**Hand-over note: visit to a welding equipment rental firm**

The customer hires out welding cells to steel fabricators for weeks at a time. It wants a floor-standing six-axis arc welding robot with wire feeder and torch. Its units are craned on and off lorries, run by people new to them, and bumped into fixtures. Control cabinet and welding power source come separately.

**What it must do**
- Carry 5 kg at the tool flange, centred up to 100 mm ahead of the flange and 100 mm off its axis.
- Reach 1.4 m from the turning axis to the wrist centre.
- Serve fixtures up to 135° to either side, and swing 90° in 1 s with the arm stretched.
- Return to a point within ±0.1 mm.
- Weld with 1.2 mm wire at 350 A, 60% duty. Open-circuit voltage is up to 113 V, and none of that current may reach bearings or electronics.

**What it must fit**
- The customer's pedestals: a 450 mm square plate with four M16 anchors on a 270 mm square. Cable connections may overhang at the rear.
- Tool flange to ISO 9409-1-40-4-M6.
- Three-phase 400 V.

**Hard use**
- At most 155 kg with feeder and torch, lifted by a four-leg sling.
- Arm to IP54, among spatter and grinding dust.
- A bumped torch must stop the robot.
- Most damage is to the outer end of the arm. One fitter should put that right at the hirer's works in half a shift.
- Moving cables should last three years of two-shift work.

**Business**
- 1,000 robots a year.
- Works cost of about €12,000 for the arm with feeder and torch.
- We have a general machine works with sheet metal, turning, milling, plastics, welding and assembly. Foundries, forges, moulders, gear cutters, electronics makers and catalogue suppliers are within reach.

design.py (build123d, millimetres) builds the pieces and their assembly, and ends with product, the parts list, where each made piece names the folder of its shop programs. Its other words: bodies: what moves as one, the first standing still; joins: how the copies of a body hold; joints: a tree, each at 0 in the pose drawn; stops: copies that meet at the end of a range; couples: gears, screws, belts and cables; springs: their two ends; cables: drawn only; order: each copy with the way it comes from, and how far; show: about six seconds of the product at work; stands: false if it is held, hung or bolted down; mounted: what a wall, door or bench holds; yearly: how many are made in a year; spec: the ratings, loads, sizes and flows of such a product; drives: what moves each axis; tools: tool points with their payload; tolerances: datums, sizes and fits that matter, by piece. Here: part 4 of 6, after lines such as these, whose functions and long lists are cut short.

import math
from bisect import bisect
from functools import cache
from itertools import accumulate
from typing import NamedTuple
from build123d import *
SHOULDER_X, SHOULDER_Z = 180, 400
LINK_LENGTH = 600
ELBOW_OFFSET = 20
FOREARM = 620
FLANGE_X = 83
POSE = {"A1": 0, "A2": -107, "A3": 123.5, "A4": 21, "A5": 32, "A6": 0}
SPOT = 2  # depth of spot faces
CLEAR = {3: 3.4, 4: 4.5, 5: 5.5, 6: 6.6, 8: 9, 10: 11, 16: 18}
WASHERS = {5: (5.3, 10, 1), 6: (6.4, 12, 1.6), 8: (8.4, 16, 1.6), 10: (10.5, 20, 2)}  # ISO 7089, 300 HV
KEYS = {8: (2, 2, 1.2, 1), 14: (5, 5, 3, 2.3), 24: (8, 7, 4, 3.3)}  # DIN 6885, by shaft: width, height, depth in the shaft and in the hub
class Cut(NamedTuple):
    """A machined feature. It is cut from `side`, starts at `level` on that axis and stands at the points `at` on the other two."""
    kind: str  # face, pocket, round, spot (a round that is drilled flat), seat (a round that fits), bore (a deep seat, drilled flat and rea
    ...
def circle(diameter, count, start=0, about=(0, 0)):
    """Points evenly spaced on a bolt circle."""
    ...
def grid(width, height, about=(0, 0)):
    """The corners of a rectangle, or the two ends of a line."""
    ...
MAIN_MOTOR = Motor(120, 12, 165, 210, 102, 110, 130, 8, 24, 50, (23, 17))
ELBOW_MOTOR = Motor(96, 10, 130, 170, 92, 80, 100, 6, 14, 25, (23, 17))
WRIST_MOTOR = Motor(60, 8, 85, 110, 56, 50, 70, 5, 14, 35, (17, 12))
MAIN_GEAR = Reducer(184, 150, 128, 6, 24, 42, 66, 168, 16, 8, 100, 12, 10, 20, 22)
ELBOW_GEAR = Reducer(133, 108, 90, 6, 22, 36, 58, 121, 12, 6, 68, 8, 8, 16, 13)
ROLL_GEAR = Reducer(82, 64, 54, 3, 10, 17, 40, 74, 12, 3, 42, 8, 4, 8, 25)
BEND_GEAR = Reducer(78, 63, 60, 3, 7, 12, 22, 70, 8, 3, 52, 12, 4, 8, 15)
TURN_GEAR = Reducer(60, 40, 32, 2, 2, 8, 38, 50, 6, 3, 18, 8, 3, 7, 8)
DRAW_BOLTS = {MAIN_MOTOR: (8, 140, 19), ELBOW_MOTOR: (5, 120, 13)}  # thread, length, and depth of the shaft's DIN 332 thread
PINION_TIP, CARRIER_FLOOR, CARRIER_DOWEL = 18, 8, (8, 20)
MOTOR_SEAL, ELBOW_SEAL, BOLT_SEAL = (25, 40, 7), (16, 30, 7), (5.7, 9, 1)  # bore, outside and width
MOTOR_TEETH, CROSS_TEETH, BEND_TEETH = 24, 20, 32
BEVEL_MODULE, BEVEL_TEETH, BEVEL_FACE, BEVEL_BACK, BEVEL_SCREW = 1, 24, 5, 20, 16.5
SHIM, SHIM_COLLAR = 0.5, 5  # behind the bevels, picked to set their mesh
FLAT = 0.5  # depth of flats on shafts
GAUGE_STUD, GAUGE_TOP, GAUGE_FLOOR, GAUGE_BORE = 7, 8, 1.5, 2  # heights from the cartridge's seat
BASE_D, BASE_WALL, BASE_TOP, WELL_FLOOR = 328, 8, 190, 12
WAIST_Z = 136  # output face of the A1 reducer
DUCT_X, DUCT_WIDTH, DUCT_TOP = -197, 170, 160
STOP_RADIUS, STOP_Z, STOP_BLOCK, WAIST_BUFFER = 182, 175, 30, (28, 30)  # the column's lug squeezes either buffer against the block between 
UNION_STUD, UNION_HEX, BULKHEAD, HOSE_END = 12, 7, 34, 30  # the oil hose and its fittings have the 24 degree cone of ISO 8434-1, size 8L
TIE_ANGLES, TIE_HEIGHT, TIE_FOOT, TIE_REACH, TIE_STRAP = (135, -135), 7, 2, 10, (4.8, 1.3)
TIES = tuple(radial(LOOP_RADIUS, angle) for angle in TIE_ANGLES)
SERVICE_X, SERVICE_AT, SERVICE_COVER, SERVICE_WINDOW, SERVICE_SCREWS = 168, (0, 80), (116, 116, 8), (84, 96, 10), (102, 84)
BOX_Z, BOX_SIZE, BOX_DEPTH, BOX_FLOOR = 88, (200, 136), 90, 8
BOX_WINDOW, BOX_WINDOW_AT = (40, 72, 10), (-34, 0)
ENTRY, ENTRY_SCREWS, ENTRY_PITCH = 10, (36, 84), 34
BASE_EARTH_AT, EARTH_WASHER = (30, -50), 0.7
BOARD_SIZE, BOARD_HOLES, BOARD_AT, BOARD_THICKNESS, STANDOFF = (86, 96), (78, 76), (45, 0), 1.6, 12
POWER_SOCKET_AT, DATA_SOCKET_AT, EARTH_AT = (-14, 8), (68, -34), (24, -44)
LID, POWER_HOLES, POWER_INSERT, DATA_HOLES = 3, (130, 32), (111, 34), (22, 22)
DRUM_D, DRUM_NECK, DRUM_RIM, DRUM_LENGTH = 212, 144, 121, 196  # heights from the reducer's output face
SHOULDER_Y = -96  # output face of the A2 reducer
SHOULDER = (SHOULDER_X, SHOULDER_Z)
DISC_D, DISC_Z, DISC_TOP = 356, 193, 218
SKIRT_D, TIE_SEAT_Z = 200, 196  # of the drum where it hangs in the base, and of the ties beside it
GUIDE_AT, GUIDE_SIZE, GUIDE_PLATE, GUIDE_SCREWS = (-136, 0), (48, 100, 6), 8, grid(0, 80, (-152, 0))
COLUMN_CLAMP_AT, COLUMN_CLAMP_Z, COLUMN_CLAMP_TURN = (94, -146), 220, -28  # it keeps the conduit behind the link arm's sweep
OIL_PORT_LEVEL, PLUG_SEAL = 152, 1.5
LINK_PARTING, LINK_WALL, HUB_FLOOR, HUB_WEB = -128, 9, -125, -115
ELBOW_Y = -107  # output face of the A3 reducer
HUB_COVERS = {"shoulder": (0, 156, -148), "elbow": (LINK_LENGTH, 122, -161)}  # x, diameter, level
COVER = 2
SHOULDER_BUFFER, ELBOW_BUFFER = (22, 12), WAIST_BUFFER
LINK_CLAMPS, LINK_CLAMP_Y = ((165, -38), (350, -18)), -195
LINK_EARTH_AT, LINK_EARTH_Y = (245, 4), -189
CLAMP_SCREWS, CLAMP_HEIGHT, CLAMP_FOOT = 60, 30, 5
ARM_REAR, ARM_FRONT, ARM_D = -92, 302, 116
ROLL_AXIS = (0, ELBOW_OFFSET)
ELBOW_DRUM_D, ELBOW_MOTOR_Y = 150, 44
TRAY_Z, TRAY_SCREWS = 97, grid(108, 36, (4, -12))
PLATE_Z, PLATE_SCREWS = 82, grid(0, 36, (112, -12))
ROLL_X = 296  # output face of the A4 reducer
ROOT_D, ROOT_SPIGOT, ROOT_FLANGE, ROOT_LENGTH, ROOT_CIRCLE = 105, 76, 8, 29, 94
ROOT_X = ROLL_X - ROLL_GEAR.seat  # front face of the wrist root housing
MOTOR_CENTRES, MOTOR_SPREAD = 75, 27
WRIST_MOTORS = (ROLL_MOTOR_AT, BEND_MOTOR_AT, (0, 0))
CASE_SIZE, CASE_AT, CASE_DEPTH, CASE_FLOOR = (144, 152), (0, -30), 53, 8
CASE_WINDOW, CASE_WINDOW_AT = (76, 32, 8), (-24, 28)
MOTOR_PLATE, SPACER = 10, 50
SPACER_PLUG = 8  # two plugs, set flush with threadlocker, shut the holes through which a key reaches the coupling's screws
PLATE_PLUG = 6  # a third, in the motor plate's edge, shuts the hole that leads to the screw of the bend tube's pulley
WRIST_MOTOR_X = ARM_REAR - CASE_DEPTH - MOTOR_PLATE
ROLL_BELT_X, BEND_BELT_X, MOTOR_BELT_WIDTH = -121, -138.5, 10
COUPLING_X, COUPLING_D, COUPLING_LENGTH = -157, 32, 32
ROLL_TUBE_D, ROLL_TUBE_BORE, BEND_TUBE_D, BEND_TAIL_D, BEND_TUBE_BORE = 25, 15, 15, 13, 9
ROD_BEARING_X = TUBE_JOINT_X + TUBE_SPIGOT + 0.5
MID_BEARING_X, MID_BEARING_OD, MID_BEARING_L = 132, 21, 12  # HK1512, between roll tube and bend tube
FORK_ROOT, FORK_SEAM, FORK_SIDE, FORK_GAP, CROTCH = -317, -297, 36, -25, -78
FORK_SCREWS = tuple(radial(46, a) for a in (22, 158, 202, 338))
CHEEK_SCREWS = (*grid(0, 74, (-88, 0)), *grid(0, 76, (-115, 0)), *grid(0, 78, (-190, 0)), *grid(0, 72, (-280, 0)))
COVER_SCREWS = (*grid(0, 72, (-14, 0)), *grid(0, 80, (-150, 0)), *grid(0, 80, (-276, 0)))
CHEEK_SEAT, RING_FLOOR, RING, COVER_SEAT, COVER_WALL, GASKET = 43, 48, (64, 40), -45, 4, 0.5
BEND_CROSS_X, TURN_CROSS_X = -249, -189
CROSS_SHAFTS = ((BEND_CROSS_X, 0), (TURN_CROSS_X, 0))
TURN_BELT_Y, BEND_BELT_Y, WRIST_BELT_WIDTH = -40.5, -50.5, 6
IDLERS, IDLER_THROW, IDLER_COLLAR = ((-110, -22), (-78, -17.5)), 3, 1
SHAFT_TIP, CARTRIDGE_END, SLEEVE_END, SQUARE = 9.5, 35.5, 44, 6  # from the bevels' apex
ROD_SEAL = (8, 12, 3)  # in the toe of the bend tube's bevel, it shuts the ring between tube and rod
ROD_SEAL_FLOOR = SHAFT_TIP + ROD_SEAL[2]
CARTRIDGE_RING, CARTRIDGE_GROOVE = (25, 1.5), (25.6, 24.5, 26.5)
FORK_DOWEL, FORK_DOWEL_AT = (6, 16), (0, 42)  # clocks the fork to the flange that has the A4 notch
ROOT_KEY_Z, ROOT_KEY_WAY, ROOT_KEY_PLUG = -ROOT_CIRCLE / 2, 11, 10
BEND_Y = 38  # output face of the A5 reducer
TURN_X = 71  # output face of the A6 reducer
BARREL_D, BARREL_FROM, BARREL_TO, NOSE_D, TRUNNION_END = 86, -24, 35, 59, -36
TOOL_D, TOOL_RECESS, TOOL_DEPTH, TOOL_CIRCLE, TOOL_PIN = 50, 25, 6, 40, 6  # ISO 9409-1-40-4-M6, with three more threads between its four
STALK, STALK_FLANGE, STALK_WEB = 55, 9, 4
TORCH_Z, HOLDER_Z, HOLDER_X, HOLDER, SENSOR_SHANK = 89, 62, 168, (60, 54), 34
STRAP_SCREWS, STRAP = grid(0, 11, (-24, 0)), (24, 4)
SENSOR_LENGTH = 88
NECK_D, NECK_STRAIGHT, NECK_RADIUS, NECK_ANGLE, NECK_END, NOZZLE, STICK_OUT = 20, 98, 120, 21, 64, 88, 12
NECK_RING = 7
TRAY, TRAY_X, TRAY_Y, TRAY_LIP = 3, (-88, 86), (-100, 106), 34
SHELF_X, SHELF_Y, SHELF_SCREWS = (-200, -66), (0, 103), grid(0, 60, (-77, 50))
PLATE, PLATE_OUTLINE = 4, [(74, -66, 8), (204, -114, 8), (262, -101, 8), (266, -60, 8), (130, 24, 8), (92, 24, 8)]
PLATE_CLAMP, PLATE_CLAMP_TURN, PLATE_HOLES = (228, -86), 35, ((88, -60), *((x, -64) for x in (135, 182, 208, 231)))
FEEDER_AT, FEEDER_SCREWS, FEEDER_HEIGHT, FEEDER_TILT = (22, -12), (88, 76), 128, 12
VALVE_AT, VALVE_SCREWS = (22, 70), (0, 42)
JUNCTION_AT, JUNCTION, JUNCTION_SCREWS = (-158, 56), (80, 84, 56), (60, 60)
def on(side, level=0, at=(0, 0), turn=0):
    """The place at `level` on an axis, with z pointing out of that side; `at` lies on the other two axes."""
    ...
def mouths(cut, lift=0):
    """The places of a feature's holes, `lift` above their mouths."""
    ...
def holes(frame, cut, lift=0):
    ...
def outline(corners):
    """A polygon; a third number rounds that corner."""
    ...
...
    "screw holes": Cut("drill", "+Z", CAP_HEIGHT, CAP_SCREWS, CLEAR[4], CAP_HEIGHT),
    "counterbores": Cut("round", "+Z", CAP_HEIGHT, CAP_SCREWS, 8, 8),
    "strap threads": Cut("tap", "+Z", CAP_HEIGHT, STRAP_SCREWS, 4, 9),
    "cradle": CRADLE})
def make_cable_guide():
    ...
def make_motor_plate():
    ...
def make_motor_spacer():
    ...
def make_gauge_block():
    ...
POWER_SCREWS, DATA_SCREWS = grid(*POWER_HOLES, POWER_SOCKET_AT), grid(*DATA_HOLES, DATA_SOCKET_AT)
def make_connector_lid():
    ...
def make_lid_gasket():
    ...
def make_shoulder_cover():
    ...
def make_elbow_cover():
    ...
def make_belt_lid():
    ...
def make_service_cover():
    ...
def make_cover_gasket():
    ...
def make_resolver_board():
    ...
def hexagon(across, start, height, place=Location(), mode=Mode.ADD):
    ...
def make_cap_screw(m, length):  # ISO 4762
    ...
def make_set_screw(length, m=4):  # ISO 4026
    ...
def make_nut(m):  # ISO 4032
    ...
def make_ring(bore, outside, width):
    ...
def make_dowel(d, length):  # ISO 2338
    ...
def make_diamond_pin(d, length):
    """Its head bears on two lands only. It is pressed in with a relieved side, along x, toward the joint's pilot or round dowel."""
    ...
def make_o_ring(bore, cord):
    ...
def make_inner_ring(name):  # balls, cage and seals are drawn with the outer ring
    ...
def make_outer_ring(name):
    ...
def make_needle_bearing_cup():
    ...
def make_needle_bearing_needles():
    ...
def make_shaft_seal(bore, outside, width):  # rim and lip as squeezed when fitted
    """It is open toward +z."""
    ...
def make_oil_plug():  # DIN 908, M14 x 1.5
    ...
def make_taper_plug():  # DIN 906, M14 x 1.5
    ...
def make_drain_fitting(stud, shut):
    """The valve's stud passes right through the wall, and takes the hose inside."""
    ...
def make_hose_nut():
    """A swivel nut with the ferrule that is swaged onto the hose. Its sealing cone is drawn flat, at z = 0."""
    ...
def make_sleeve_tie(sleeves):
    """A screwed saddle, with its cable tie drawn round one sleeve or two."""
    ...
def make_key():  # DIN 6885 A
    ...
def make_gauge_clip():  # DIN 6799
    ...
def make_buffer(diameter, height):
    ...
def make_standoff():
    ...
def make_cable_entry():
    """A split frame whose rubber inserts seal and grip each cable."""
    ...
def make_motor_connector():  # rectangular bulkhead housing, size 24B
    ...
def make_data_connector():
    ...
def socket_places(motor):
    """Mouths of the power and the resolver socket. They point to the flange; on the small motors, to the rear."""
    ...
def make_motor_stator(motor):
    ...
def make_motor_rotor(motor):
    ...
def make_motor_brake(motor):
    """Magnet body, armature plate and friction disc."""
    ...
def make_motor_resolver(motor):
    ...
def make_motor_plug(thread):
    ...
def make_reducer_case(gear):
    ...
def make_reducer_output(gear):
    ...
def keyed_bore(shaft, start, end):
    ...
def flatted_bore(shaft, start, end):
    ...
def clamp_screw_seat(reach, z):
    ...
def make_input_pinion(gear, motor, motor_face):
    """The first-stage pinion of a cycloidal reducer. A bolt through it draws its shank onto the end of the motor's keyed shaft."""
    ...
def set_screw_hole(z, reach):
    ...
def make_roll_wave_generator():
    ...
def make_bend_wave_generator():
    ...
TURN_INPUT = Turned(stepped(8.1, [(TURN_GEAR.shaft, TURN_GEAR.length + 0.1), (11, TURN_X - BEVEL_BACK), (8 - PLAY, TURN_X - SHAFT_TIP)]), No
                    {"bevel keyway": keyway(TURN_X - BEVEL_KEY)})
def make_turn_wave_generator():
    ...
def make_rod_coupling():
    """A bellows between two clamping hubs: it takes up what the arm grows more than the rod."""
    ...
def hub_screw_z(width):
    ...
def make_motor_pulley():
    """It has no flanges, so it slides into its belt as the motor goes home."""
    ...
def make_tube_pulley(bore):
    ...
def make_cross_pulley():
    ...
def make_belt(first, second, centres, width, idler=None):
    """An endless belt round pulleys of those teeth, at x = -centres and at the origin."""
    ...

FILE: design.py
@cache
def make_bevel(bore):
    """A straight mitre gear with its apex at the origin."""
    pitch = BEVEL_MODULE * BEVEL_TEETH / 2
    cone, root = pitch * math.sqrt(2), -1.25 * BEVEL_MODULE
    toe = 1 - BEVEL_FACE / cone

    def spot(height, share=1, across=0):
        return Vector(pitch + height / math.sqrt(2), across, pitch - height / math.sqrt(2)) * share

    flank = [(-1.5, 0.98), (-0.8, 0.93), (-0.4, 0.85), (0, 0.73), (0.5, 0.55), (1, 0.31)]  # height and half thickness, in modules
    heel = [(h * BEVEL_MODULE, way * w * BEVEL_MODULE) for way in (1, -1) for h, w in flank[::way]]
    tooth = Solid.make_loft([Wire.make_polygon([spot(h, share, w) for h, w in heel]) for share in (0.99, toe + 0.01)], True)
    with BuildPart() as bevel:
        rim = [spot(root - 0.5, toe), spot(root, toe), spot(root), spot(root - 1.2)]
        turned([*[(2 * p.X, p.Z) for p in rim], (2 * rim[-1].X, BEVEL_BACK - SHIM)])
        with PolarLocations(0, BEVEL_TEETH, 90 / BEVEL_TEETH):
            add(tooth)
        if bore in KEYS:
            keyed_bore(bore, 0, BEVEL_BACK)
            set_screw_hole(BEVEL_SCREW, 12)
        else:
            flatted_bore(bore, 0, BEVEL_BACK)
            disc(ROD_SEAL[1], 0, ROD_SEAL_FLOOR, mode=Mode.SUBTRACT)
    return bevel.part


# ================================================================ bought: welding equipment
FEEDER_HEAD = Pos(0, 0, FEEDER_HEIGHT) * Rot(0, -FEEDER_TILT, 0)  # x runs along the wire
FEED_MOTOR_AT, FEED_ROLL_AT, FEED_OUTLET, FEED_INLET = (66, 22), (-82, -22), 72, -215
FEED_FOOT = -30
STAND_TOP = FEED_FOOT - FEED_INSULATION
FEED_MOTOR_X, FEED_MOTOR_SCREWS = -32, 80
FEED_GEAR_SCREWS = tuple((FEED_ROLL_AT[0] + x, FEED_ROLL_AT[1] + z) for x, z in GEAR_HEAD_SCREWS)
FEED_WALL_Y = 6
FEED_GEAR_Y = FEED_WALL_Y + FEED_WALL + FEED_INSULATION  # the gear head's face
FEED_SHAFT, FEED_SLEEVE, FEED_SHAFT_END = 8, 14, -4  # the roll is driven through an insulating sleeve: the hexagons inside and outside it


def make_feeder_stand():
    with BuildPart() as stand:
        pad(Location(), (FEEDER_SCREWS[0] + 18, FEEDER_SCREWS[1] + 18, 6), 5)
        pad(Location(), (50, 56, 8), FEEDER_HEIGHT - 20, 2)
        turned(stepped(4, [(80, 10), (72, 24)], 1))
        top = FEEDER_HEAD * Pos(0, 0, STAND_TOP)
        pad(top, (200, 200), 100, mode=Mode.SUBTRACT)
        pad(top * Pos(-8, -6, -12), (56, 68, 6), 12)
        with Locations(*[top * Pos(at) for at in FEED_FOOT_SCREWS]):
            Hole(3, 13)
        with Locations(*grid(*FEEDER_SCREWS)):
            Hole(CLEAR[6] / 2, 5)
        with Locations(*[(x - FEEDER_AT[0], y - FEEDER_AT[1]) for x, y in TRAY_SCREWS]):  # room for the tray's screw heads
            Hole(7.5, 24)
    return stand.part


def make_feeder_frame():
    """Carries the feed roll, the pressure roll on its sprung arm, and the wire guides."""
    with BuildPart() as frame:
        pad(on("+Y", FEED_WALL_Y, (-50, 8)), (180, 76, 8), FEED_WALL)
        for x, length in ((20, 40), (-128, 24)):
            pad(on("+Y", -22, (x, 8)), (length, 76, 8), 30)
        for z, d in ((FEED_ROLL_AT[1], 42), (19, 36)):
            turned(stepped(-12, [(12, -7), (d, -0.6), (d - 1.6, 0.6), (d, 7)]), place=on("+Y", 0, (FEED_ROLL_AT[0], z)))
        extrude(Plane.XZ * outline([(-138, 40), (-138, 76, 6), (-70, 70), (14, 58), (14, 50), (-60, 50), (-72, 40)]), 11, both=True)
        turned(stepped(44, [(8, 60), (20, 80)], 2), place=Pos(22, -8))
        turned(stepped(38, [(34, FEED_OUTLET)], 2), place=on("+X"))
        turned(stepped(FEED_INLET, [(20, -170), (24, -150), (16, -138)], 1), place=on("+X"))
        disc(3, FEED_INLET, FEED_OUTLET, on("+X"), mode=Mode.SUBTRACT)
        pad(Pos(-8, -14, FEED_FOOT), (56, 52, 6), FEED_FOOT_PLATE)
        with Locations(*[(*at, FEED_FOOT) for at in FEED_FOOT_SCREWS]):
            Hole(BUSH_D / 2, FEED_FOOT_PLATE)
        with Locations(*[on("+Y", FEED_WALL_Y + FEED_WALL, at) for at in FEED_GEAR_SCREWS]):
            Hole(GEAR_BUSH_D / 2, FEED_WALL)
        hexagon(FEED_SLEEVE, FEED_SHAFT_END, FEED_WALL, on("+Y", 0, FEED_ROLL_AT), Mode.SUBTRACT)
        disc(FEED_SHAFT_HOLE, FEED_WALL_Y, FEED_GEAR_Y, on("+Y", 0, FEED_ROLL_AT), mode=Mode.SUBTRACT)
    return frame.part


def make_feeder_gearbox():
    with BuildPart() as gearbox:
        turned([(68, FEED_GEAR_Y), (68, 38), (92, 42), (92, 92, 5)], place=on("+Y", 0, FEED_ROLL_AT))
        hexagon(FEED_SHAFT, FEED_SHAFT_END + 3, FEED_GEAR_Y - FEED_SHAFT_END, on("+Y", 0, FEED_ROLL_AT))
        disc(94, 82, 83, on("+Y", 0, FEED_ROLL_AT), 90, Mode.SUBTRACT)  # the seam and the screws of its cover
        for at in circle(70, 4, 45, FEED_ROLL_AT):
            turned([(8, 90), (8, 94.5, 1.5)], place=on("+Y", 0, at))
        pad(on("+Y", 40, (-82, 26)), (84, 54, 8), 51)
        seat = on("+X", FEED_MOTOR_X, FEED_MOTOR_AT)
        disc(58, -28, 0, seat)
        pad(seat, (12, FEED_MOTOR_SCREWS + 12, 6), -10)
        with Locations(seat), Locations(*grid(0, FEED_MOTOR_SCREWS)):
            Hole(2, 10)
        with Locations(*[on("+Y", FEED_GEAR_Y, at) for at in FEED_GEAR_SCREWS]):
            Hole(2.5, 12)
    return gearbox.part


def make_feeder_drive_sleeve():
    with BuildPart() as sleeve:
        hexagon(FEED_SLEEVE - 0.1, FEED_SHAFT_END, FEED_GEAR_Y - FEED_SHAFT_END - 0.5)
        hexagon(FEED_SHAFT, FEED_SHAFT_END + 3, FEED_GEAR_Y - FEED_SHAFT_END, mode=Mode.SUBTRACT)
    return sleeve.part


def make_feeder_motor():
    with BuildPart() as can:
        turned([(68, 0), (68, 8), (65, 9), (65, 56), (69, 57), (69, 84, 16)])
        pad(Location(), (12, FEED_MOTOR_SCREWS + 12, 6), 4)
        with Locations(*grid(0, FEED_MOTOR_SCREWS)):
            Hole(CLEAR[4] / 2)
    return can.part


VALVE_PORT, VALVE_TOP = 14, 72


def make_gas_valve():
    with BuildPart() as valve:
        pad(Location(), (22, VALVE_SCREWS[1] + 12, 3), 3)
        pad(Location(), (30, 26, 3), 26)
        pad(Pos(0, 0, 26), (34, 30, 4), 30)
        turned(stepped(56, [(32, 60), (14, VALVE_TOP)], 1))
        for side in ("+X", "-X"):
            hexagon(15, 15, 14, on(side, 0, (0, VALVE_PORT)))
            disc(11, 15, 44, on(side, 0, (0, VALVE_PORT)))
        with Locations(*grid(*VALVE_SCREWS)):
            Hole(CLEAR[4] / 2, 3)
    return valve.part


def make_junction_box():
    with BuildPart() as box:
        pad(Location(), (*JUNCTION[:2], 4), JUNCTION[2])
        fillet(box.edges().group_by(Axis.Z)[-1], 2)
        pad(Pos(0, 0, JUNCTION[2] - 12), (JUNCTION[0] + 1, JUNCTION[1] + 1, 4), 2)
        with Locations(*grid(*JUNCTION_SCREWS)):
            Hole(2, 11)
    return box.part


SENSOR_TAIL = -HOLDER[0] - 30


def make_shock_sensor():
    return from_lathe(Turned(stepped(SENSOR_TAIL, [(24, -HOLDER[0] - 10), (40, -HOLDER[0] - 0.2), (SENSOR_SHANK, 0), (50, SENSOR_LENGTH), (30, SENSOR_LENGTH + 12)]),
                             [(8, SENSOR_TAIL), (8, SENSOR_LENGTH + 12)], {"pin hole": Cut("ream", "-Y", -SENSOR_SHANK / 2, ((0, -HOLDER[0] / 2),), 4, 5)}))


def make_sensor_boot():
    return from_lathe(Turned([(56, 1), (68, 12, 4), (68, 34, 2), (60, 36), (60, 41), (71, 45, 2), (71, 72, 6), (54, SENSOR_LENGTH)], [(50, 1), (50, SENSOR_LENGTH)]))


def make_torch_nut():
    with BuildPart() as nut:
        turned(stepped(1, [(45, 34)], 1.5), stepped(1, [(30, 17), (NECK_D + 0.2, 34)], 0, True))
        for angle in range(0, 360, 60):
            disc(8, 19, 24, Rot(0, 0, angle) * on("+X", 0, (0, 9)), mode=Mode.SUBTRACT)
    return nut.part


NECK_BEND = Pos(0, -NECK_RADIUS, NECK_STRAIGHT) * Rot(NECK_ANGLE, 0, 0) * Pos(0, NECK_RADIUS)


def make_torch_neck():
    with BuildPart() as neck:
        disc(27, 12, 17, bore=8)  # the collar that the nut clamps
        disc(NECK_D, 13, NECK_STRAIGHT, bore=8)
        revolve(neck.faces().sort_by(Axis.Z)[-1], Axis((0, -NECK_RADIUS, NECK_STRAIGHT), (1, 0, 0)), NECK_ANGLE)
        turned(stepped(0, [(NECK_D, NECK_END - NECK_RING), (12, NECK_END + 40)], 0), [(8, 0), (8, NECK_END + 40)], NECK_BEND)
        for side in ("+X", "+Y"):  # ports that let the gas into the nozzle
            disc(2.5, -7, 7, NECK_BEND * on(side, 0, (0, NECK_END + 22)), mode=Mode.SUBTRACT)
    return neck.part


def make_nozzle_insulator():
    """Threaded inside for the neck and outside for the nozzle, which so touches nothing live."""
    return from_lathe(Turned(stepped(-NECK_RING, [(25, 0), (16, 16)]), [(12, -NECK_RING), (12, 16)]))


def make_gas_nozzle():
    return from_lathe(Turned([(22, 0), (22, 26), (21, 27), (21, 29), (22, 30), (22, 46), (21, 47), (21, 68), (16, NOZZLE)], [(16, 0), (16, 68), (13, NOZZLE)]))


def make_contact_tip():  # with the end of the welding wire
    return from_lathe(Turned([(8, 30), (8, 40), (10, 40), (10, NOZZLE - 22), (5, NOZZLE), (1.2, NOZZLE), (1.2, NOZZLE + STICK_OUT)]))


# ================================================================ places
BASE = Rot(0, 0, -90)
COLUMN = BASE * Rot(0, 0, POSE["A1"])
LINK = COLUMN * Pos(SHOULDER_X, 0, SHOULDER_Z) * Rot(0, POSE["A2"], 0)
ARM = LINK * Pos(LINK_LENGTH, 0, 0) * Rot(0, POSE["A3"], 0)
FORK = ARM * Pos(FOREARM, 0, ELBOW_OFFSET) * Rot(POSE["A4"], 0, 0)
SWIVEL = FORK * Rot(0, POSE["A5"], 0)
FLANGE = SWIVEL * Rot(POSE["A6"], 0, 0)

BOX = BASE * on("-X", DUCT_X, (0, BOX_Z), 180)
BOX_LID = BOX * Pos(0, 0, BOX_DEPTH + GASKET + LID)
CABLE_ENTRY = BOX * Pos(*BOX_WINDOW_AT, BOX_FLOOR)
EARTH_POINTS = [BOX * Pos(*BASE_EARTH_AT, BOX_FLOOR - SPOT), LINK * on("-Y", LINK_EARTH_Y, LINK_EARTH_AT)]
BOARD = BOX * Pos(*BOARD_AT, BOX_FLOOR + STANDOFF)
MAIN_CASES = [COLUMN * on("+Z", WAIST_Z, turn=90), COLUMN * on("+Y", SHOULDER_Y, SHOULDER, 180)]
MAIN_CARRIERS = [BASE * on("+Z", WAIST_Z), LINK * on("+Y", SHOULDER_Y)]
ELBOW_CARRIER = LINK * on("+Y", ELBOW_Y, (LINK_LENGTH, 0))
CARRIER_PINS = [carrier * Rot(0, 0, 180 / gear.out_screws) * Pos(gear.out_circle / 2, 0, 0)
                for carrier, gear in zip([*MAIN_CARRIERS, ELBOW_CARRIER], (MAIN_GEAR, MAIN_GEAR, ELBOW_GEAR))]
MAIN_MOTORS = [case * Pos(0, 0, DRUM_LENGTH) for case in MAIN_CASES]
ELBOW_CASE = ARM * on("+Y", ELBOW_Y, turn=90)
ELBOW_DRIVE = ELBOW_CASE * Pos(0, 0, ELBOW_MOTOR_Y - ELBOW_Y)
BELT_CASE = ARM * on("-X", ARM_REAR, ROLL_AXIS, 180)
CARRIER = BELT_CASE * Pos(0, 0, CASE_DEPTH)
SPACER_SEAT = CARRIER * Pos(0, 0, MOTOR_PLATE)
SMALL_ROTORS = [CARRIER * Pos(*at, MOTOR_PLATE + lift) for at, lift in zip(WRIST_MOTORS, (0, 0, SPACER))]
SMALL_MOTORS = [rotor * Rot(0, 0, turn) for rotor, turn in zip(SMALL_ROTORS, (-90, -90, 0))]
SHAFTS = ARM * on("+X", 0, ROLL_AXIS, 180)
TUBE_PULLEYS = [SHAFTS * Pos(0, 0, ROLL_BELT_X), SHAFTS * Pos(0, 0, BEND_BELT_X) * Rot(180, 0, 0)]
MOTOR_PULLEYS = [SMALL_ROTORS[0] * Pos(0, 0, WRIST_MOTOR_X - ROLL_BELT_X), SMALL_ROTORS[1] * Pos(0, 0, WRIST_MOTOR_X - BEND_BELT_X) * Rot(180, 0, 0)]
MOTOR_BELTS = [BELT_CASE * Pos(0, 0, ARM_REAR - x) * Rot(0, 0, way * MOTOR_SPREAD + 90) for x, way in ((ROLL_BELT_X, -1), (BEND_BELT_X, 1))]
ROD_COUPLING = SHAFTS * Pos(0, 0, COUPLING_X) * Rot(180, 0, 0)
ROOT = ARM * on("-X", ROOT_X, ROLL_AXIS)
ROLL_CASE, ROLL_OUTPUT = ARM * on("-X", ROLL_X, ROLL_AXIS, 180), FORK * on("-X", ROLL_X - FOREARM)
DISC = FORK * on("+X", ROLL_X - FOREARM)
BEND_CASE, BEND_OUTPUT = SWIVEL * on("-Y", BEND_Y), FORK * on("-Y", BEND_Y)
TURN_CASE, TURN_OUTPUT = SWIVEL * on("-X", TURN_X), FLANGE * on("-X", TURN_X)
CROSSES = [FORK * on("-Y", 0, at) for at in CROSS_SHAFTS]
CROSS_ROTORS = [cross * Rot(0, 0, -POSE["A4"]) for cross in CROSSES]  # turned by their bevels
BEND_AXIS = SWIVEL * on("-Y")
LARGE_BEVELS = [SHAFTS * Pos(0, 0, FOREARM + BEND_CROSS_X) * Rot(0, 180, 0), BEND_AXIS]
SMALL_BEVELS = [*CROSS_ROTORS, SHAFTS * Pos(0, 0, FOREARM + TURN_CROSS_X) * Rot(0, 180, 0), SWIVEL * on("+X")]
CROSS_PULLEYS = [CROSS_ROTORS[0] * Pos(0, 0, -BEND_BELT_Y) * Rot(180, 0, 0), CROSS_ROTORS[1] * Pos(0, 0, -TURN_BELT_Y)]
ECCENTRICS = [FORK * on("-Y", y + (IDLER_HEIGHT + IDLER_COLLAR) / 2, at) for y, at in zip((BEND_BELT_Y, TURN_BELT_Y), IDLERS)]
BEARING_PLACES = {
    "688": [FORK * on("-X", ROD_SHOULDER_X), BEND_AXIS * Pos(0, 0, SLEEVE_END - 5)],
    "698": [cross * Pos(0, 0, z) for cross in CROSSES for z in (BEVEL_BACK, CARTRIDGE_END - 6)],
    "6801": [FORK * on("+X", TUBE_BEARING_X)],
    "6901": [BEND_AXIS * Pos(0, 0, BEVEL_BACK), SWIVEL * on("+Y", TRUNNION_END)],
    "6903": [place * Pos(0, 0, IDLER_COLLAR) for place in ECCENTRICS],
    "6804": [SHAFTS * Pos(0, 0, ARM_REAR)],
    "6806": [SWIVEL * on("-Y", FORK_GAP)],
}
ZERO_BLOCK = SWIVEL * on("+Y", GAUGE_BLOCK_Y)
# A1 to A6: the frame and cut of each gauge's thread, the body that carries it, and the piece with its notch
GAUGE_SEATS = [(COLUMN, COLUMN_CUTS["gauge thread"], "column", "Base"), (COLUMN, COLUMN_CUTS["shoulder gauge thread"], "column", "Link arm"),
               (LINK, LINK_CUTS["gauge thread"], "link arm", "Arm housing"), (ARM * Rot(*ARM_TILT).inverse(), ARM_GAUGE_CUTS["gauge thread"], "arm", "Wrist flange"),
               (FORK, FORK_CUTS["gauge thread"], "fork", "Swivel housing"), (ZERO_BLOCK, GAUGE_SEAT.cuts["gauge thread"], "swivel", "Tool flange")]
GAUGES = [holes(frame, cut)[0] for frame, cut, _, _ in GAUGE_SEATS]
TOOL = FLANGE * on("+X", FLANGE_X)
HUB = TOOL * Pos(0, 0, STALK)
BLOCK, CRADLED = FLANGE * Pos(HOLDER_X, 0, 0), FLANGE * Pos(HOLDER_X, 0, TORCH_Z)
SENSOR = CRADLED * on("+X", HOLDER[0] / 2)
NECK = SENSOR * Pos(0, 0, SENSOR_LENGTH)
NOZZLE_SEAT = NECK * NECK_BEND * Pos(0, 0, NECK_END)
TRAY_TOP, SHELF_TOP = ARM * Pos(0, 0, TRAY_Z + TRAY), ARM * Pos(0, 0, TRAY_Z)
FEEDER, VALVE, JUNCTION_BOX = TRAY_TOP * Pos(FEEDER_AT), TRAY_TOP * Pos(VALVE_AT), SHELF_TOP * Pos(JUNCTION_AT)
FEED_HEAD = FEEDER * FEEDER_HEAD
BUSHES = [FEED_HEAD * Pos(*at, FEED_FOOT + FEED_FOOT_PLATE) for at in FEED_FOOT_SCREWS]
GEAR_BUSHES = [FEED_HEAD * on("-Y", FEED_WALL_Y, at) for at in FEED_GEAR_SCREWS]
GEAR_PLATE = FEED_HEAD * on("-Y", FEED_GEAR_Y, FEED_ROLL_AT)
CLAMPS = [*[LINK * on("-Y", LINK_CLAMP_Y, at, 90) for at in LINK_CLAMPS], ARM * on("-Z", PLATE_Z, PLATE_CLAMP, -PLATE_CLAMP_TURN),
          COLUMN * on("+Z", COLUMN_CLAMP_Z, COLUMN_CLAMP_AT, COLUMN_CLAMP_TURN)]
HANGERS = [COLUMN * mouths(COLUMN_CUTS["hanger thread"])[0], CARRIER * mouths(MOTOR_CARRIER.cuts["hanger thread"])[0] * Rot(0, 0, 50)]
WAIST_BUFFERS = [BASE * on(side, way * STOP_BLOCK / 2, (-STOP_RADIUS, STOP_Z)) for side, way in (("+Y", 1), ("-Y", -1))]
LINK_BUFFERS = [place for name, cut in LINK_CUTS.items() if "buffer seat" in name for place in holes(LINK, cut)]
KEY_WAY_MOUTH = FORK * on("+X", FORK_SEAM - 1, (0, ROOT_KEY_Z))
# A1 to A3 run in gear oil, ISO VG 150, filled to their level ports, A3 with the forearm upright. That leaves a fifth of each room or more to air: A2 takes 1.4 of its 2.1 litres.
# The three bevel rooms are parted from each other and three quarters full of fluid grease, NLGI 00, so that each pair dips in every attitude:
# 140 cm3 in each room of the fork and 45 in the swivel. Sealed bearings, the rod seal and the cartridges' O-rings keep it in.
PORTS = [*holes(COLUMN, COLUMN_CUTS["shoulder ports"]), *holes(COLUMN, COLUMN_CUTS["waist port"]), *holes(ARM, ARM_CUTS["oil ports"]), *holes(FORK, COVER_CUTS["probe port"])]
TAPER_PLUGS = [MAIN_CARRIERS[1] * on("-Z", -2), *holes(FORK, FORK_CUTS["grease ports"]), *holes(SWIVEL, SWIVEL_CUTS["grease port"])]
DRAINS = [MAIN_CARRIERS[0] * on("-Z"), *holes(BASE, BASE_CUTS["drain thread"])]
DRAIN_UNION, DRAIN_VALVE = (port * Pos(0, 0, PLUG_SEAL) for port in DRAINS)
HOSE_NUTS = [DRAIN_UNION * Pos(0, 0, UNION_HEX + UNION_STUD), DRAIN_VALVE * on("-Z", -BULKHEAD)]
SLEEVE_TIES = [frame * Pos(*at, level) * Rot(0, 0, angle - math.copysign(90, angle)) * Rot(roll, 0, 0)
               for at, angle in zip(TIES, TIE_ANGLES) for frame, level, roll in ((BASE, WELL_FLOOR, 0), (COLUMN, TIE_SEAT_Z, 180))]
KEYWAYS = [*[(frame, CROSS_SHAFT.cuts[name]) for name in CROSS_SHAFT.cuts for frame in CROSS_ROTORS], (SHAFTS, TURN_ROD.cuts["bevel keyway"]),
           (TURN_CASE, TURN_INPUT.cuts["bevel keyway"]), (BEND_AXIS, BEND_SHAFT.cuts["reducer keyway"])]

KEY_SEATS = [holes(frame, cut, -cut.depth)[0] for frame, cut in KEYWAYS]
PULLEY_CLAMPS = {bore: clamp_screw_seat(clamp_reach(bore), hub_screw_z(MOTOR_BELT_WIDTH)) for bore in (20, 12)}
COUPLING_CLAMPS = [clamp_screw_seat(COUPLING_REACH, z) for z in COUPLING_SCREWS]
MOTORS = [*[(frame, MAIN_MOTOR) for frame in MAIN_MOTORS], (ELBOW_DRIVE, ELBOW_MOTOR), *[(frame, WRIST_MOTOR) for frame in SMALL_MOTORS]]
POWER_PLUGS, SIGNAL_PLUGS = ([frame * socket_places(motor)[k] for frame, motor in MOTORS] for k in (0, 1))


def spots(frame, side, level, points):
    return [frame * on(side, level, at) for at in points]


def on_shaft(frame, z, tip, length):
    """A set screw on the +x side of a hub, with its tip at that radius."""
    return frame * on("+X", tip + length, (0, z))


def behind(bevels):
    return [bevel * Pos(0, 0, BEVEL_BACK - SHIM) for bevel in bevels]


def hub_seats(joint, lift=0):
    return spots(LINK, "-Y", HUB_FLOOR - lift, LINK_CUTS[f"{joint} carrier holes"].at)


# Name: thread, length, places. Those of the reducers are of class 10.9, the rest 8.8; all that go into metal threads,
# and the set screws, are set with medium threadlocker, but for the earth screws.
SCREWS = {
    "Main case screw": (8, 35, [p for joint in ("waist", "shoulder") for p in holes(COLUMN, COLUMN_CUTS[f"{joint} reducer threads"], MAIN_GEAR.seat - MAIN_GEAR.flange_from)]),
    "Waist carrier screw": (10, 90, spots(BASE, "-Z", BASE_CUTS["carrier screw seats"].level, BASE_CUTS["carrier holes"].at)),
    "Shoulder carrier screw": (10, 50, hub_seats("shoulder", WASHERS[10][2])),
    "Main draw bolt": (*DRAW_BOLTS[MAIN_MOTOR][:2], [case * on("-Z", PINION_TIP) for case in MAIN_CASES]),
    "Main motor screw": (8, 25, [p for joint in ("waist", "shoulder") for p in holes(COLUMN, COLUMN_CUTS[f"{joint} motor threads"], MAIN_MOTOR.flange)]),
    "Elbow case screw": (6, 30, holes(ARM, ARM_CUTS["elbow reducer threads"], ELBOW_GEAR.seat - ELBOW_GEAR.flange_from)),
    "Elbow carrier screw": (8, 35, hub_seats("elbow", WASHERS[8][2])),
    "Elbow draw bolt": (*DRAW_BOLTS[ELBOW_MOTOR][:2], [ELBOW_CASE * on("-Z", PINION_TIP - BOLT_SEAL[2])]),
    "Elbow motor screw": (6, 20, holes(ARM, ARM_CUTS["elbow motor threads"], ELBOW_MOTOR.flange)),
    "Hub cover screw": (5, 10, [p for joint in HUB_COVERS for p in holes(LINK, LINK_CUTS[f"{joint} cover threads"], COVER)]),
    "Cable guide screw": (5, 20, holes(COLUMN, COLUMN_CUTS["cable guide threads"], GUIDE_PLATE)),
    "Sleeve tie screw": (5, 10, [tie * Pos(0, 0, TIE_FOOT) for tie in SLEEVE_TIES]),
    "Service cover screw": (5, 10, holes(BASE, BASE_CUTS["service threads"], COVER)),
    "Box screw": (6, 20, holes(BASE, BASE_CUTS["box threads"], BOX_FLOOR - SPOT)),
    "Box lid screw": (5, 12, holes(BOX, BOX_CUTS["lid threads"], GASKET + LID)),
    "Cable entry screw": (4, 16, spots(CABLE_ENTRY, "+Z", ENTRY, grid(*ENTRY_SCREWS))),
    "Base earth screw": (6, 16, [EARTH_POINTS[0] * Pos(0, 0, EARTH_WASHER)]),
    "Link earth screw": (6, 10, [EARTH_POINTS[1] * Pos(0, 0, EARTH_WASHER)]),
    "Board screw": (3, 6, spots(BOARD, "+Z", BOARD_THICKNESS, grid(*BOARD_HOLES))),
    "Motor connector screw": (4, 12, spots(BOX_LID, "+Z", 4, POWER_SCREWS)),
    "Data connector screw": (3, 10, spots(BOX_LID, "+Z", 3, DATA_SCREWS)),
    "Earth stud": (8, 25, spots(BOX_LID, "-Z", -LID, [EARTH_AT])),
    "Belt housing screw": (6, 20, holes(ARM, ARM_CUTS["case threads"], CASE_FLOOR - SPOT)),
    "Motor plate screw": (5, 16, holes(BELT_CASE, CASE_CUTS["plate threads"], MOTOR_PLATE - 5.5)),
    "Wrist motor screw": (5, 16, holes(CARRIER, MOTOR_CARRIER.cuts["motor threads"], WRIST_MOTOR.flange)[:8]),
    "Spacer screw": (5, 65, holes(CARRIER, MOTOR_CARRIER.cuts["motor threads"], WRIST_MOTOR.flange + SPACER)[8:]),
    "Belt lid screw": (4, 8, holes(BELT_CASE, CASE_CUTS["lid threads"], COVER)),
    "Hub clamp screw": (3, 10, [*[pulley * seat for pulley, seat in zip(TUBE_PULLEYS, PULLEY_CLAMPS.values())], *[ROD_COUPLING * seat for seat in COUPLING_CLAMPS]]),
    "Wrist root screw": (6, 20, holes(ARM, ARM_CUTS["root threads"], ROOT_FLANGE)),
    "Roll case screw": (3, 14, holes(ROOT, ROOT_HOUSING.cuts["reducer threads"], ROLL_GEAR.seat - ROLL_GEAR.flange_from)),
    "Roll output screw": (4, 12, holes(DISC, WRIST_DISC.cuts["counterbores"], -4.5)),
    "Fork screw": (6, 25, spots(FORK, "+X", FORK_SEAM, FORK_SCREWS)),
    "Cartridge screw": (3, 10, holes(FORK, FORK_CUTS["cartridge threads"], 3)),
    "Cheek screw": (5, 16, spots(FORK, "+Y", CHEEK_SEAT, CHEEK_SCREWS)),
    "Bend case screw": (3, 12, holes(SWIVEL, SWIVEL_CUTS["bend reducer threads"], BEND_GEAR.seat - BEND_GEAR.flange_from)),
    "Bend output screw": (4, 16, spots(FORK, "+Y", RING_FLOOR, CHEEK_CUTS["output holes"].at)),
    "Bend pulley screw": (3, 8, [BEND_AXIS * Pos(0, 0, SLEEVE_END + 10.8)]),
    "Bend idler screw": (4, 25, [ECCENTRICS[0] * Pos(-IDLER_THROW, 0, IDLER_WEB)]),
    "Turn idler screw": (4, 12, [ECCENTRICS[1] * Pos(-IDLER_THROW, 0, IDLER_WEB)]),
    "Gauge block screw": (3, 10, holes(ZERO_BLOCK, GAUGE_SEAT.cuts["counterbores"], -3)),
    "Wrist cover screw": (4, 20, spots(FORK, "-Y", COVER_SEAT, COVER_SCREWS)),
    "Turn case screw": (3, 10, holes(SWIVEL, SWIVEL_CUTS["turn reducer threads"], TURN_GEAR.seat - TURN_GEAR.flange_from - 3.2)),
    "Tool flange screw": (3, 8, holes(TOOL, TOOL_FLANGE.cuts["counterbores"])),
    "Stalk screw": (6, 12, holes(TOOL, TOOL_FLANGE.cuts["tool threads"], STALK_WEB)),
    "Torch hub screw": (8, 30, [HUB * Pos(0, 0, 34)]),
    "Block screw": (5, 35, holes(BLOCK, INSULATOR.cuts["counterbores"], -12)),
    "Holder screw": (5, 16, holes(CRADLED, TORCH_HOLDER.cuts["counterbores"], -22)),
    "Holder cap screw": (4, 25, holes(CRADLED, HOLDER_CAP.cuts["counterbores"], -8)),
    "Strap screw": (4, 10, holes(CRADLED, HOLDER_CAP.cuts["strap threads"], STRAP[1])),
    "Tray screw": (8, 16, holes(ARM, ARM_CUTS["tray threads"], TRAY)),
    "Shelf screw": (6, 16, spots(TRAY_TOP, "+Z", 0, SHELF_SCREWS)),
    "Feeder screw": (6, 16, spots(FEEDER, "+Z", 5, grid(*FEEDER_SCREWS))),
    "Feeder head screw": (6, 25, [bush * Pos(0, 0, BUSH_COLLAR + WASHERS[6][2]) for bush in BUSHES]),
    "Feeder gear screw": (5, 35, [bush * Pos(0, 0, BUSH_COLLAR + WASHERS[5][2]) for bush in GEAR_BUSHES]),
    "Feeder motor screw": (4, 12, spots(FEED_HEAD, "+X", FEED_MOTOR_X + 4, grid(0, FEED_MOTOR_SCREWS, FEED_MOTOR_AT))),
    "Feeder hood screw": (5, 10, holes(GEAR_PLATE, GEAR_INSULATOR.cuts["hood threads"], HOOD_WALL)),
    "Valve screw": (4, 12, spots(VALVE, "+Z", 3, grid(*VALVE_SCREWS))),
    "Junction box screw": (4, 12, spots(JUNCTION_BOX, "-Z", -TRAY, grid(*JUNCTION_SCREWS))),
    "Conduit plate screw": (6, 16, holes(ARM, ARM_CUTS["plate threads"], PLATE)),
    "Link clamp screw": (5, 12, holes(LINK, LINK_CUTS["clamp threads"], CLAMP_FOOT)),
    "Plate clamp screw": (5, 16, spots(CLAMPS[2], "+Z", CLAMP_FOOT, grid(CLAMP_SCREWS, 0))),
    "Column clamp screw": (5, 16, holes(COLUMN, COLUMN_CUTS["clamp threads"], CLAMP_FOOT)),
    "Hanger screw": (6, 16, [hanger * Pos(0, 0, 8) for hanger in HANGERS]),
}
# Name: length, then hub, height and tip radius of each. In the wrist drive they only hold keyed hubs along their shafts.
SET_SCREWS = {
    "Motor pulley set screw": (6, [(p, hub_screw_z(MOTOR_BELT_WIDTH), WRIST_MOTOR.shaft / 2) for p in MOTOR_PULLEYS]),
    "Cross pulley set screw": (4, [(p, hub_screw_z(WRIST_BELT_WIDTH), 4) for p in CROSS_PULLEYS]),
    "Bevel set screw": (5, [(p, BEVEL_SCREW, 4) for p in SMALL_BEVELS]),
    "Wave generator set screw": (4, [(BEND_CASE, BEND_Y - BEND_HUB_Y, 4)]),
    "Torch hub set screw": (6, [(HUB, 10, 8 - FLAT)]),
}


def placed(piece, places):
    return [place * piece for place in places]


def screws(name):
    m, length, places = SCREWS[name]
    return placed(make_cap_screw(m, length), places)


def set_screws(name):
    length, seats = SET_SCREWS[name]
    return placed(make_set_screw(length), [on_shaft(*seat, length) for seat in seats])


if __name__ == "__main__":
    assembly = Compound(children=[
        BASE * make_base(),  # Base-1
        *placed(make_buffer(*WAIST_BUFFER), WAIST_BUFFERS),  # Waist buffer
        DRAIN_UNION * make_drain_fitting(CARRIER_FLOOR + PLUG_SEAL, False),  # Drain union-1
        DRAIN_VALVE * make_drain_fitting(BULKHEAD, True),  # Drain valve-1
        *placed(make_hose_nut(), HOSE_NUTS),  # Hose nut
        *placed(make_sleeve_tie(2), SLEEVE_TIES[:2]),  # Twin sleeve tie
        *placed(make_sleeve_tie(1), SLEEVE_TIES[2:]),  # Sleeve tie
        BASE * on("+X", SERVICE_X, SERVICE_AT) * make_service_cover(),  # Service cover-1
        BOX * make_connector_box(),  # Connector box-1
        *placed(make_standoff(), spots(BOARD, "+Z", -STANDOFF, grid(*BOARD_HOLES))),  # Standoff
        BOARD * make_resolver_board(),  # Resolver board-1
        CABLE_ENTRY * make_cable_entry(),  # Cable entry gland-1
        *placed(make_ring(6.4, 11, EARTH_WASHER), EARTH_POINTS),  # Bonding washer
        BOX * Pos(0, 0, BOX_DEPTH) * make_lid_gasket(),  # Lid gasket-1
        BOX_LID * Pos(0, 0, -LID) * make_connector_lid(),  # Connector lid-1
        BOX_LID * Pos(POWER_SOCKET_AT) * make_motor_connector(),  # Motor connector-1
        BOX_LID * Pos(DATA_SOCKET_AT) * make_data_connector(),  # Data connector-1
        *placed(make_nut(4), spots(BOX_LID, "-Z", -LID, POWER_SCREWS)),  # Motor connector nut
        *placed(make_nut(3), spots(BOX_LID, "-Z", -LID, DATA_SCREWS)),  # Data connector nut
        BOX_LID * Pos(EARTH_AT) * make_ring(8.4, 15, 0.8),  # Earth lock washer-1
        BOX_LID * Pos(*EARTH_AT, 0.8) * make_nut(8),  # Earth nut-1
        COLUMN * make_rotating_column(),  # Rotating column-1
        COLUMN * Pos(0, 0, DISC_TOP) * make_cable_guide(),  # Cable guide-1
        *placed(make_diamond_pin(*CARRIER_DOWEL), CARRIER_PINS),  # Carrier dowel
        *placed(make_reducer_case(MAIN_GEAR), MAIN_CASES),  # Main reducer case
        *placed(make_reducer_output(MAIN_GEAR), MAIN_CARRIERS),  # Main reducer carrier
        *placed(make_input_pinion(MAIN_GEAR, MAIN_MOTOR, DRUM_LENGTH), MAIN_CASES),  # Main reducer pinion
        *[case * Pos(0, 0, MAIN_GEAR.seat - 0.8) * make_o_ring(152, 2) for case in MAIN_CASES],  # Main reducer O-ring
        *placed(make_motor_stator(MAIN_MOTOR), MAIN_MOTORS),  # Main motor stator
        *placed(make_motor_rotor(MAIN_MOTOR), MAIN_MOTORS),  # Main motor rotor
        *placed(make_motor_brake(MAIN_MOTOR), MAIN_MOTORS),  # Main motor brake
        *placed(make_motor_resolver(MAIN_MOTOR), MAIN_MOTORS),  # Main motor resolver
        *[motor * on("-Z", MOTOR_SEAL[2] - 3) * make_shaft_seal(*MOTOR_SEAL) for motor in MAIN_MOTORS],  # Main motor shaft seal
        *[motor * Pos(0, 0, 0.8) * make_o_ring(112, 2) for motor in MAIN_MOTORS],  # Main motor O-ring
        LINK * make_link_arm(),  # Link arm-1
        LINK * mouths(LINK_CUTS["shoulder cover recess"])[0] * make_shoulder_cover(),  # Shoulder cover-1
        LINK * mouths(LINK_CUTS["elbow cover recess"])[0] * make_elbow_cover(),  # Elbow cover-1
        *placed(make_ring(*WASHERS[10]), hub_seats("shoulder")),  # Shoulder washer
        *placed(make_ring(*WASHERS[8]), hub_seats("elbow")),  # Elbow washer
        *placed(make_buffer(*SHOULDER_BUFFER), LINK_BUFFERS[:2]),  # Stop buffer
        *placed(make_buffer(*ELBOW_BUFFER), LINK_BUFFERS[2:]),  # Elbow buffer
        ARM * make_arm_housing(),  # Arm housing-1
        ELBOW_CASE * make_reducer_case(ELBOW_GEAR),  # Elbow reducer case-1
        ELBOW_CARRIER * make_reducer_output(ELBOW_GEAR),  # Elbow reducer carrier-1
        ELBOW_CASE * make_input_pinion(ELBOW_GEAR, ELBOW_MOTOR, ELBOW_MOTOR_Y - ELBOW_Y),  # Elbow reducer pinion-1
        ELBOW_CASE * Pos(0, 0, ELBOW_GEAR.seat - 0.6) * make_o_ring(109.5, 1.5),  # Elbow reducer O-ring-1
        ARM * on("-Y", ELBOW_WALL_Y + ELBOW_SEAL[2]) * make_shaft_seal(*ELBOW_SEAL),  # Elbow shaft seal-1
        ELBOW_CASE * on("-Z", PINION_TIP) * make_ring(*BOLT_SEAL),  # Draw bolt seal-1
        ELBOW_DRIVE * make_motor_stator(ELBOW_MOTOR),  # Elbow motor stator-1
        ELBOW_DRIVE * make_motor_rotor(ELBOW_MOTOR),  # Elbow motor rotor-1
        ELBOW_DRIVE * make_motor_brake(ELBOW_MOTOR),  # Elbow motor brake-1
        ELBOW_DRIVE * make_motor_resolver(ELBOW_MOTOR),  # Elbow motor resolver-1
        *placed(make_ring(14, 18, PLUG_SEAL), PORTS + DRAINS),  # Plug sealing ring
        *[port * Pos(0, 0, PLUG_SEAL) * make_oil_plug() for port in PORTS],  # Oil plug
        *placed(make_taper_plug(), TAPER_PLUGS),  # Taper plug
        *placed(make_gauge_cartridge(), GAUGES),  # Gauge cartridge
        *placed(make_gauge_pin(), GAUGES),  # Gauge pin
        *placed(make_gauge_spring(), [gauge * Pos(0, 0, GAUGE_FLOOR) for gauge in GAUGES]),  # Gauge spring
        *placed(make_gauge_clip(), [gauge * Pos(0, 0, PIN_GROOVE[0]) for gauge in GAUGES]),  # Gauge clip
        BELT_CASE * make_belt_housing(),  # Belt housing-1
        *placed(make_dowel(4, 12), [*holes(ARM, ARM_CUTS["case dowels"], -6), *holes(FORK, FORK_CUTS["cheek dowels"], -6)]),  # Dowel
        BELT_CASE * on("+X", CASE_SIDE, CASE_WINDOW_AT) * make_belt_lid(),  # Belt lid-1
        holes(BELT_CASE, CASE_CUTS["plate dowels"], -6)[1] * make_dowel(3, 12),  # Motor plate dowel-1
        holes(BELT_CASE, CASE_CUTS["plate dowels"])[0] * Rot(0, 0, 90) * make_diamond_pin(3, 12),  # Motor plate diamond pin-1
        CARRIER * make_motor_plate(),  # Motor plate-1
        holes(CARRIER, MOTOR_CARRIER.cuts["plug thread"])[0] * make_set_screw(PLATE_PLUG, PLATE_PLUG),  # Motor plate plug-1
        SPACER_SEAT * make_motor_spacer(),  # Motor spacer-1
        *placed(make_set_screw(SPACER_PLUG, SPACER_PLUG), holes(SPACER_SEAT, MOTOR_SPACER.cuts["key holes"])),  # Spacer plug
        *placed(make_motor_stator(WRIST_MOTOR), SMALL_MOTORS),  # Wrist motor stator
        *placed(make_motor_rotor(WRIST_MOTOR), SMALL_ROTORS),  # Wrist motor rotor
        *placed(make_motor_brake(WRIST_MOTOR), SMALL_MOTORS),  # Wrist motor brake
        *placed(make_motor_resolver(WRIST_MOTOR), SMALL_MOTORS),  # Wrist motor resolver
        *placed(make_motor_plug(MAIN_MOTOR.sockets[0]), POWER_PLUGS[:3]),  # Large motor plug
        *placed(make_motor_plug(MAIN_MOTOR.sockets[1]), SIGNAL_PLUGS[:3]),  # Large signal plug

        *placed(make_motor_plug(WRIST_MOTOR.sockets[0]), POWER_PLUGS[3:]),  # Small motor plug
        *placed(make_motor_plug(WRIST_MOTOR.sockets[1]), SIGNAL_PLUGS[3:]),  # Small signal plug
        *placed(make_motor_pulley(), MOTOR_PULLEYS),  # Motor pulley
        TUBE_PULLEYS[0] * make_tube_pulley(20),  # Roll tube pulley-1
        TUBE_PULLEYS[1] * make_tube_pulley(12),  # Bend tube pulley-1
        *placed(make_belt(MOTOR_TEETH, MOTOR_TEETH, MOTOR_CENTRES, MOTOR_BELT_WIDTH), MOTOR_BELTS),  # Motor belt
        SHAFTS * make_roll_tube(),  # Roll tube-1
        SHAFTS * make_bend_tube(),  # Bend tube-1
        SHAFTS * make_bend_tube_tail(),  # Bend tube tail-1
        SHAFTS * make_turn_rod(),  # Turn rod-1
        SHAFTS * Pos(0, 0, ROD_BEARING_X) * make_needle_bearing_cup(),  # Rod needle bearing cup-1
        SHAFTS * Pos(0, 0, ROD_BEARING_X) * make_needle_bearing_needles(),  # Rod needle bearing needles-1
        SHAFTS * Pos(0, 0, MID_BEARING_X) * make_ring(BEND_TUBE_D + 0.03, MID_BEARING_OD, MID_BEARING_L),  # Tube needle bearing-1
        LARGE_BEVELS[0] * on("-Z", ROD_SEAL_FLOOR) * make_shaft_seal(*ROD_SEAL),  # Rod seal-1
        ROD_COUPLING * make_rod_coupling(),  # Rod coupling-1
        SHAFTS * Pos(0, 0, ROLL_BELT_X - 6) * make_ring(12.03, 16, 10),  # Needle bearing-1
        *placed(make_inner_ring("688"), BEARING_PLACES["688"]),  # Bearing 688 inner ring
        *placed(make_outer_ring("688"), BEARING_PLACES["688"]),  # Bearing 688 outer ring
        *placed(make_inner_ring("698"), BEARING_PLACES["698"]),  # Bearing 698 inner ring
        *placed(make_outer_ring("698"), BEARING_PLACES["698"]),  # Bearing 698 outer ring
        *placed(make_inner_ring("6801"), BEARING_PLACES["6801"]),  # Bearing 6801 inner ring
        *placed(make_outer_ring("6801"), BEARING_PLACES["6801"]),  # Bearing 6801 outer ring
        *placed(make_inner_ring("6901"), BEARING_PLACES["6901"]),  # Bearing 6901 inner ring
        *placed(make_outer_ring("6901"), BEARING_PLACES["6901"]),  # Bearing 6901 outer ring
        *placed(make_inner_ring("6903"), BEARING_PLACES["6903"]),  # Bearing 6903 inner ring
        *placed(make_outer_ring("6903"), BEARING_PLACES["6903"]),  # Bearing 6903 outer ring
        *placed(make_inner_ring("6804"), BEARING_PLACES["6804"]),  # Bearing 6804 inner ring
        *placed(make_outer_ring("6804"), BEARING_PLACES["6804"]),  # Bearing 6804 outer ring
        *placed(make_inner_ring("6806"), BEARING_PLACES["6806"]),  # Bearing 6806 inner ring
        *placed(make_outer_ring("6806"), BEARING_PLACES["6806"]),  # Bearing 6806 outer ring
        ROOT * make_wrist_root_housing(),  # Wrist root housing-1
        ROLL_CASE * make_reducer_case(ROLL_GEAR),  # Roll reducer case-1
        ROLL_OUTPUT * make_reducer_output(ROLL_GEAR),  # Roll reducer output-1
        ROLL_CASE * make_roll_wave_generator(),  # Roll wave generator-1
        DISC * make_wrist_flange(),  # Wrist flange-1
        holes(DISC, WRIST_DISC.cuts["fork dowel"])[0] * Rot(0, 0, 90) * make_diamond_pin(*FORK_DOWEL),  # Fork dowel-1
        KEY_WAY_MOUTH * make_set_screw(ROOT_KEY_PLUG, ROOT_KEY_PLUG),  # Key way plug-1
        FORK * on("+X", FORK_ROOT + 3) * make_bearing_spacer(),  # Bearing spacer-1
        FORK * on("-X", LOCK_RING_X) * make_bearing_lock_ring(),  # Bearing lock ring-1
        FORK * on("+X", ROD_SHOULDER_X) * make_ring(12, 15, SHIM),  # Seat shim-1
        FORK * make_wrist_fork(),  # Wrist fork-1
        FORK * make_wrist_cheek(),  # Wrist cheek-1
        FORK * on("-Y", -FORK_SIDE) * make_cover_gasket(),  # Cover gasket-1
        FORK * make_wrist_cover(),  # Wrist cover-1
        ZERO_BLOCK * make_gauge_block(),  # Gauge block-1
        *placed(make_bevel_cartridge(), CROSSES),  # Bevel cartridge
        *[cross * Pos(0, 0, sum(CARTRIDGE_GROOVE[1:]) / 2) * make_o_ring(*CARTRIDGE_RING) for cross in CROSSES],  # Cartridge O-ring
        *placed(make_cross_shaft(), CROSS_ROTORS),  # Cross shaft
        *placed(make_cross_pulley(), CROSS_PULLEYS),  # Cross pulley
        *placed(make_bevel(8), SMALL_BEVELS),  # Shaft bevel gear
        *placed(make_bevel(12), LARGE_BEVELS),  # Tube bevel gear
        *placed(make_key(), KEY_SEATS),  # Parallel key
        *placed(make_ring(8, 10.5, SHIM), behind([*CROSS_ROTORS, SMALL_BEVELS[3]])),  # Shaft shim
        *placed(make_ring(12, 14.5, SHIM), behind(LARGE_BEVELS[1:])),  # Sleeve shim
        *placed(make_ring(8, 10.5, SHIM_COLLAR), behind(SMALL_BEVELS[2:3])),  # Rod collar
        *placed(make_ring(12, 14.5, SHIM_COLLAR), behind(LARGE_BEVELS[:1])),  # Tube collar
        FORK * on("-Y", BEND_BELT_Y) * make_belt(CROSS_TEETH, BEND_TEETH, -BEND_CROSS_X, WRIST_BELT_WIDTH, IDLERS[0]),  # Bend belt-1
        FORK * on("-Y", TURN_BELT_Y) * make_belt(CROSS_TEETH, CROSS_TEETH, -TURN_CROSS_X, WRIST_BELT_WIDTH, IDLERS[1]),  # Turn belt-1
        *placed(make_idler_eccentric(), ECCENTRICS),  # Idler eccentric
        FORK * on("-Y", -FORK_SIDE, IDLER_SCREWS[0]) * make_ring(4.3, 10, TURN_BELT_Y - BEND_BELT_Y),  # Idler spacer-1
        SWIVEL * make_swivel_housing(),  # Swivel housing-1
        BEND_AXIS * make_pulley_sleeve(),  # Pulley sleeve-1
        BEND_AXIS * make_bend_shaft(),  # Bend shaft-1
        BEND_AXIS * Pos(0, 0, SLEEVE_END) * make_bend_pulley(),  # Bend pulley-1
        BEND_AXIS * Pos(0, 0, SLEEVE_END + 10) * make_ring(3.2, 9, 0.8),  # Bend pulley washer-1
        BEND_CASE * make_reducer_case(BEND_GEAR),  # Bend reducer case-1
        BEND_OUTPUT * make_reducer_output(BEND_GEAR),  # Bend reducer output-1
        BEND_CASE * make_bend_wave_generator(),  # Bend wave generator-1
        TURN_CASE * make_reducer_case(TURN_GEAR),  # Turn reducer case-1
        TURN_OUTPUT * make_reducer_output(TURN_GEAR),  # Turn reducer output-1
        TURN_CASE * make_turn_wave_generator(),  # Turn wave generator-1
        TOOL * make_tool_flange(),  # Tool flange-1
        holes(TOOL, TOOL_FLANGE.cuts["pin hole"])[0] * Rot(0, 0, 90) * make_diamond_pin(TOOL_PIN, 12),  # Flange pin-1
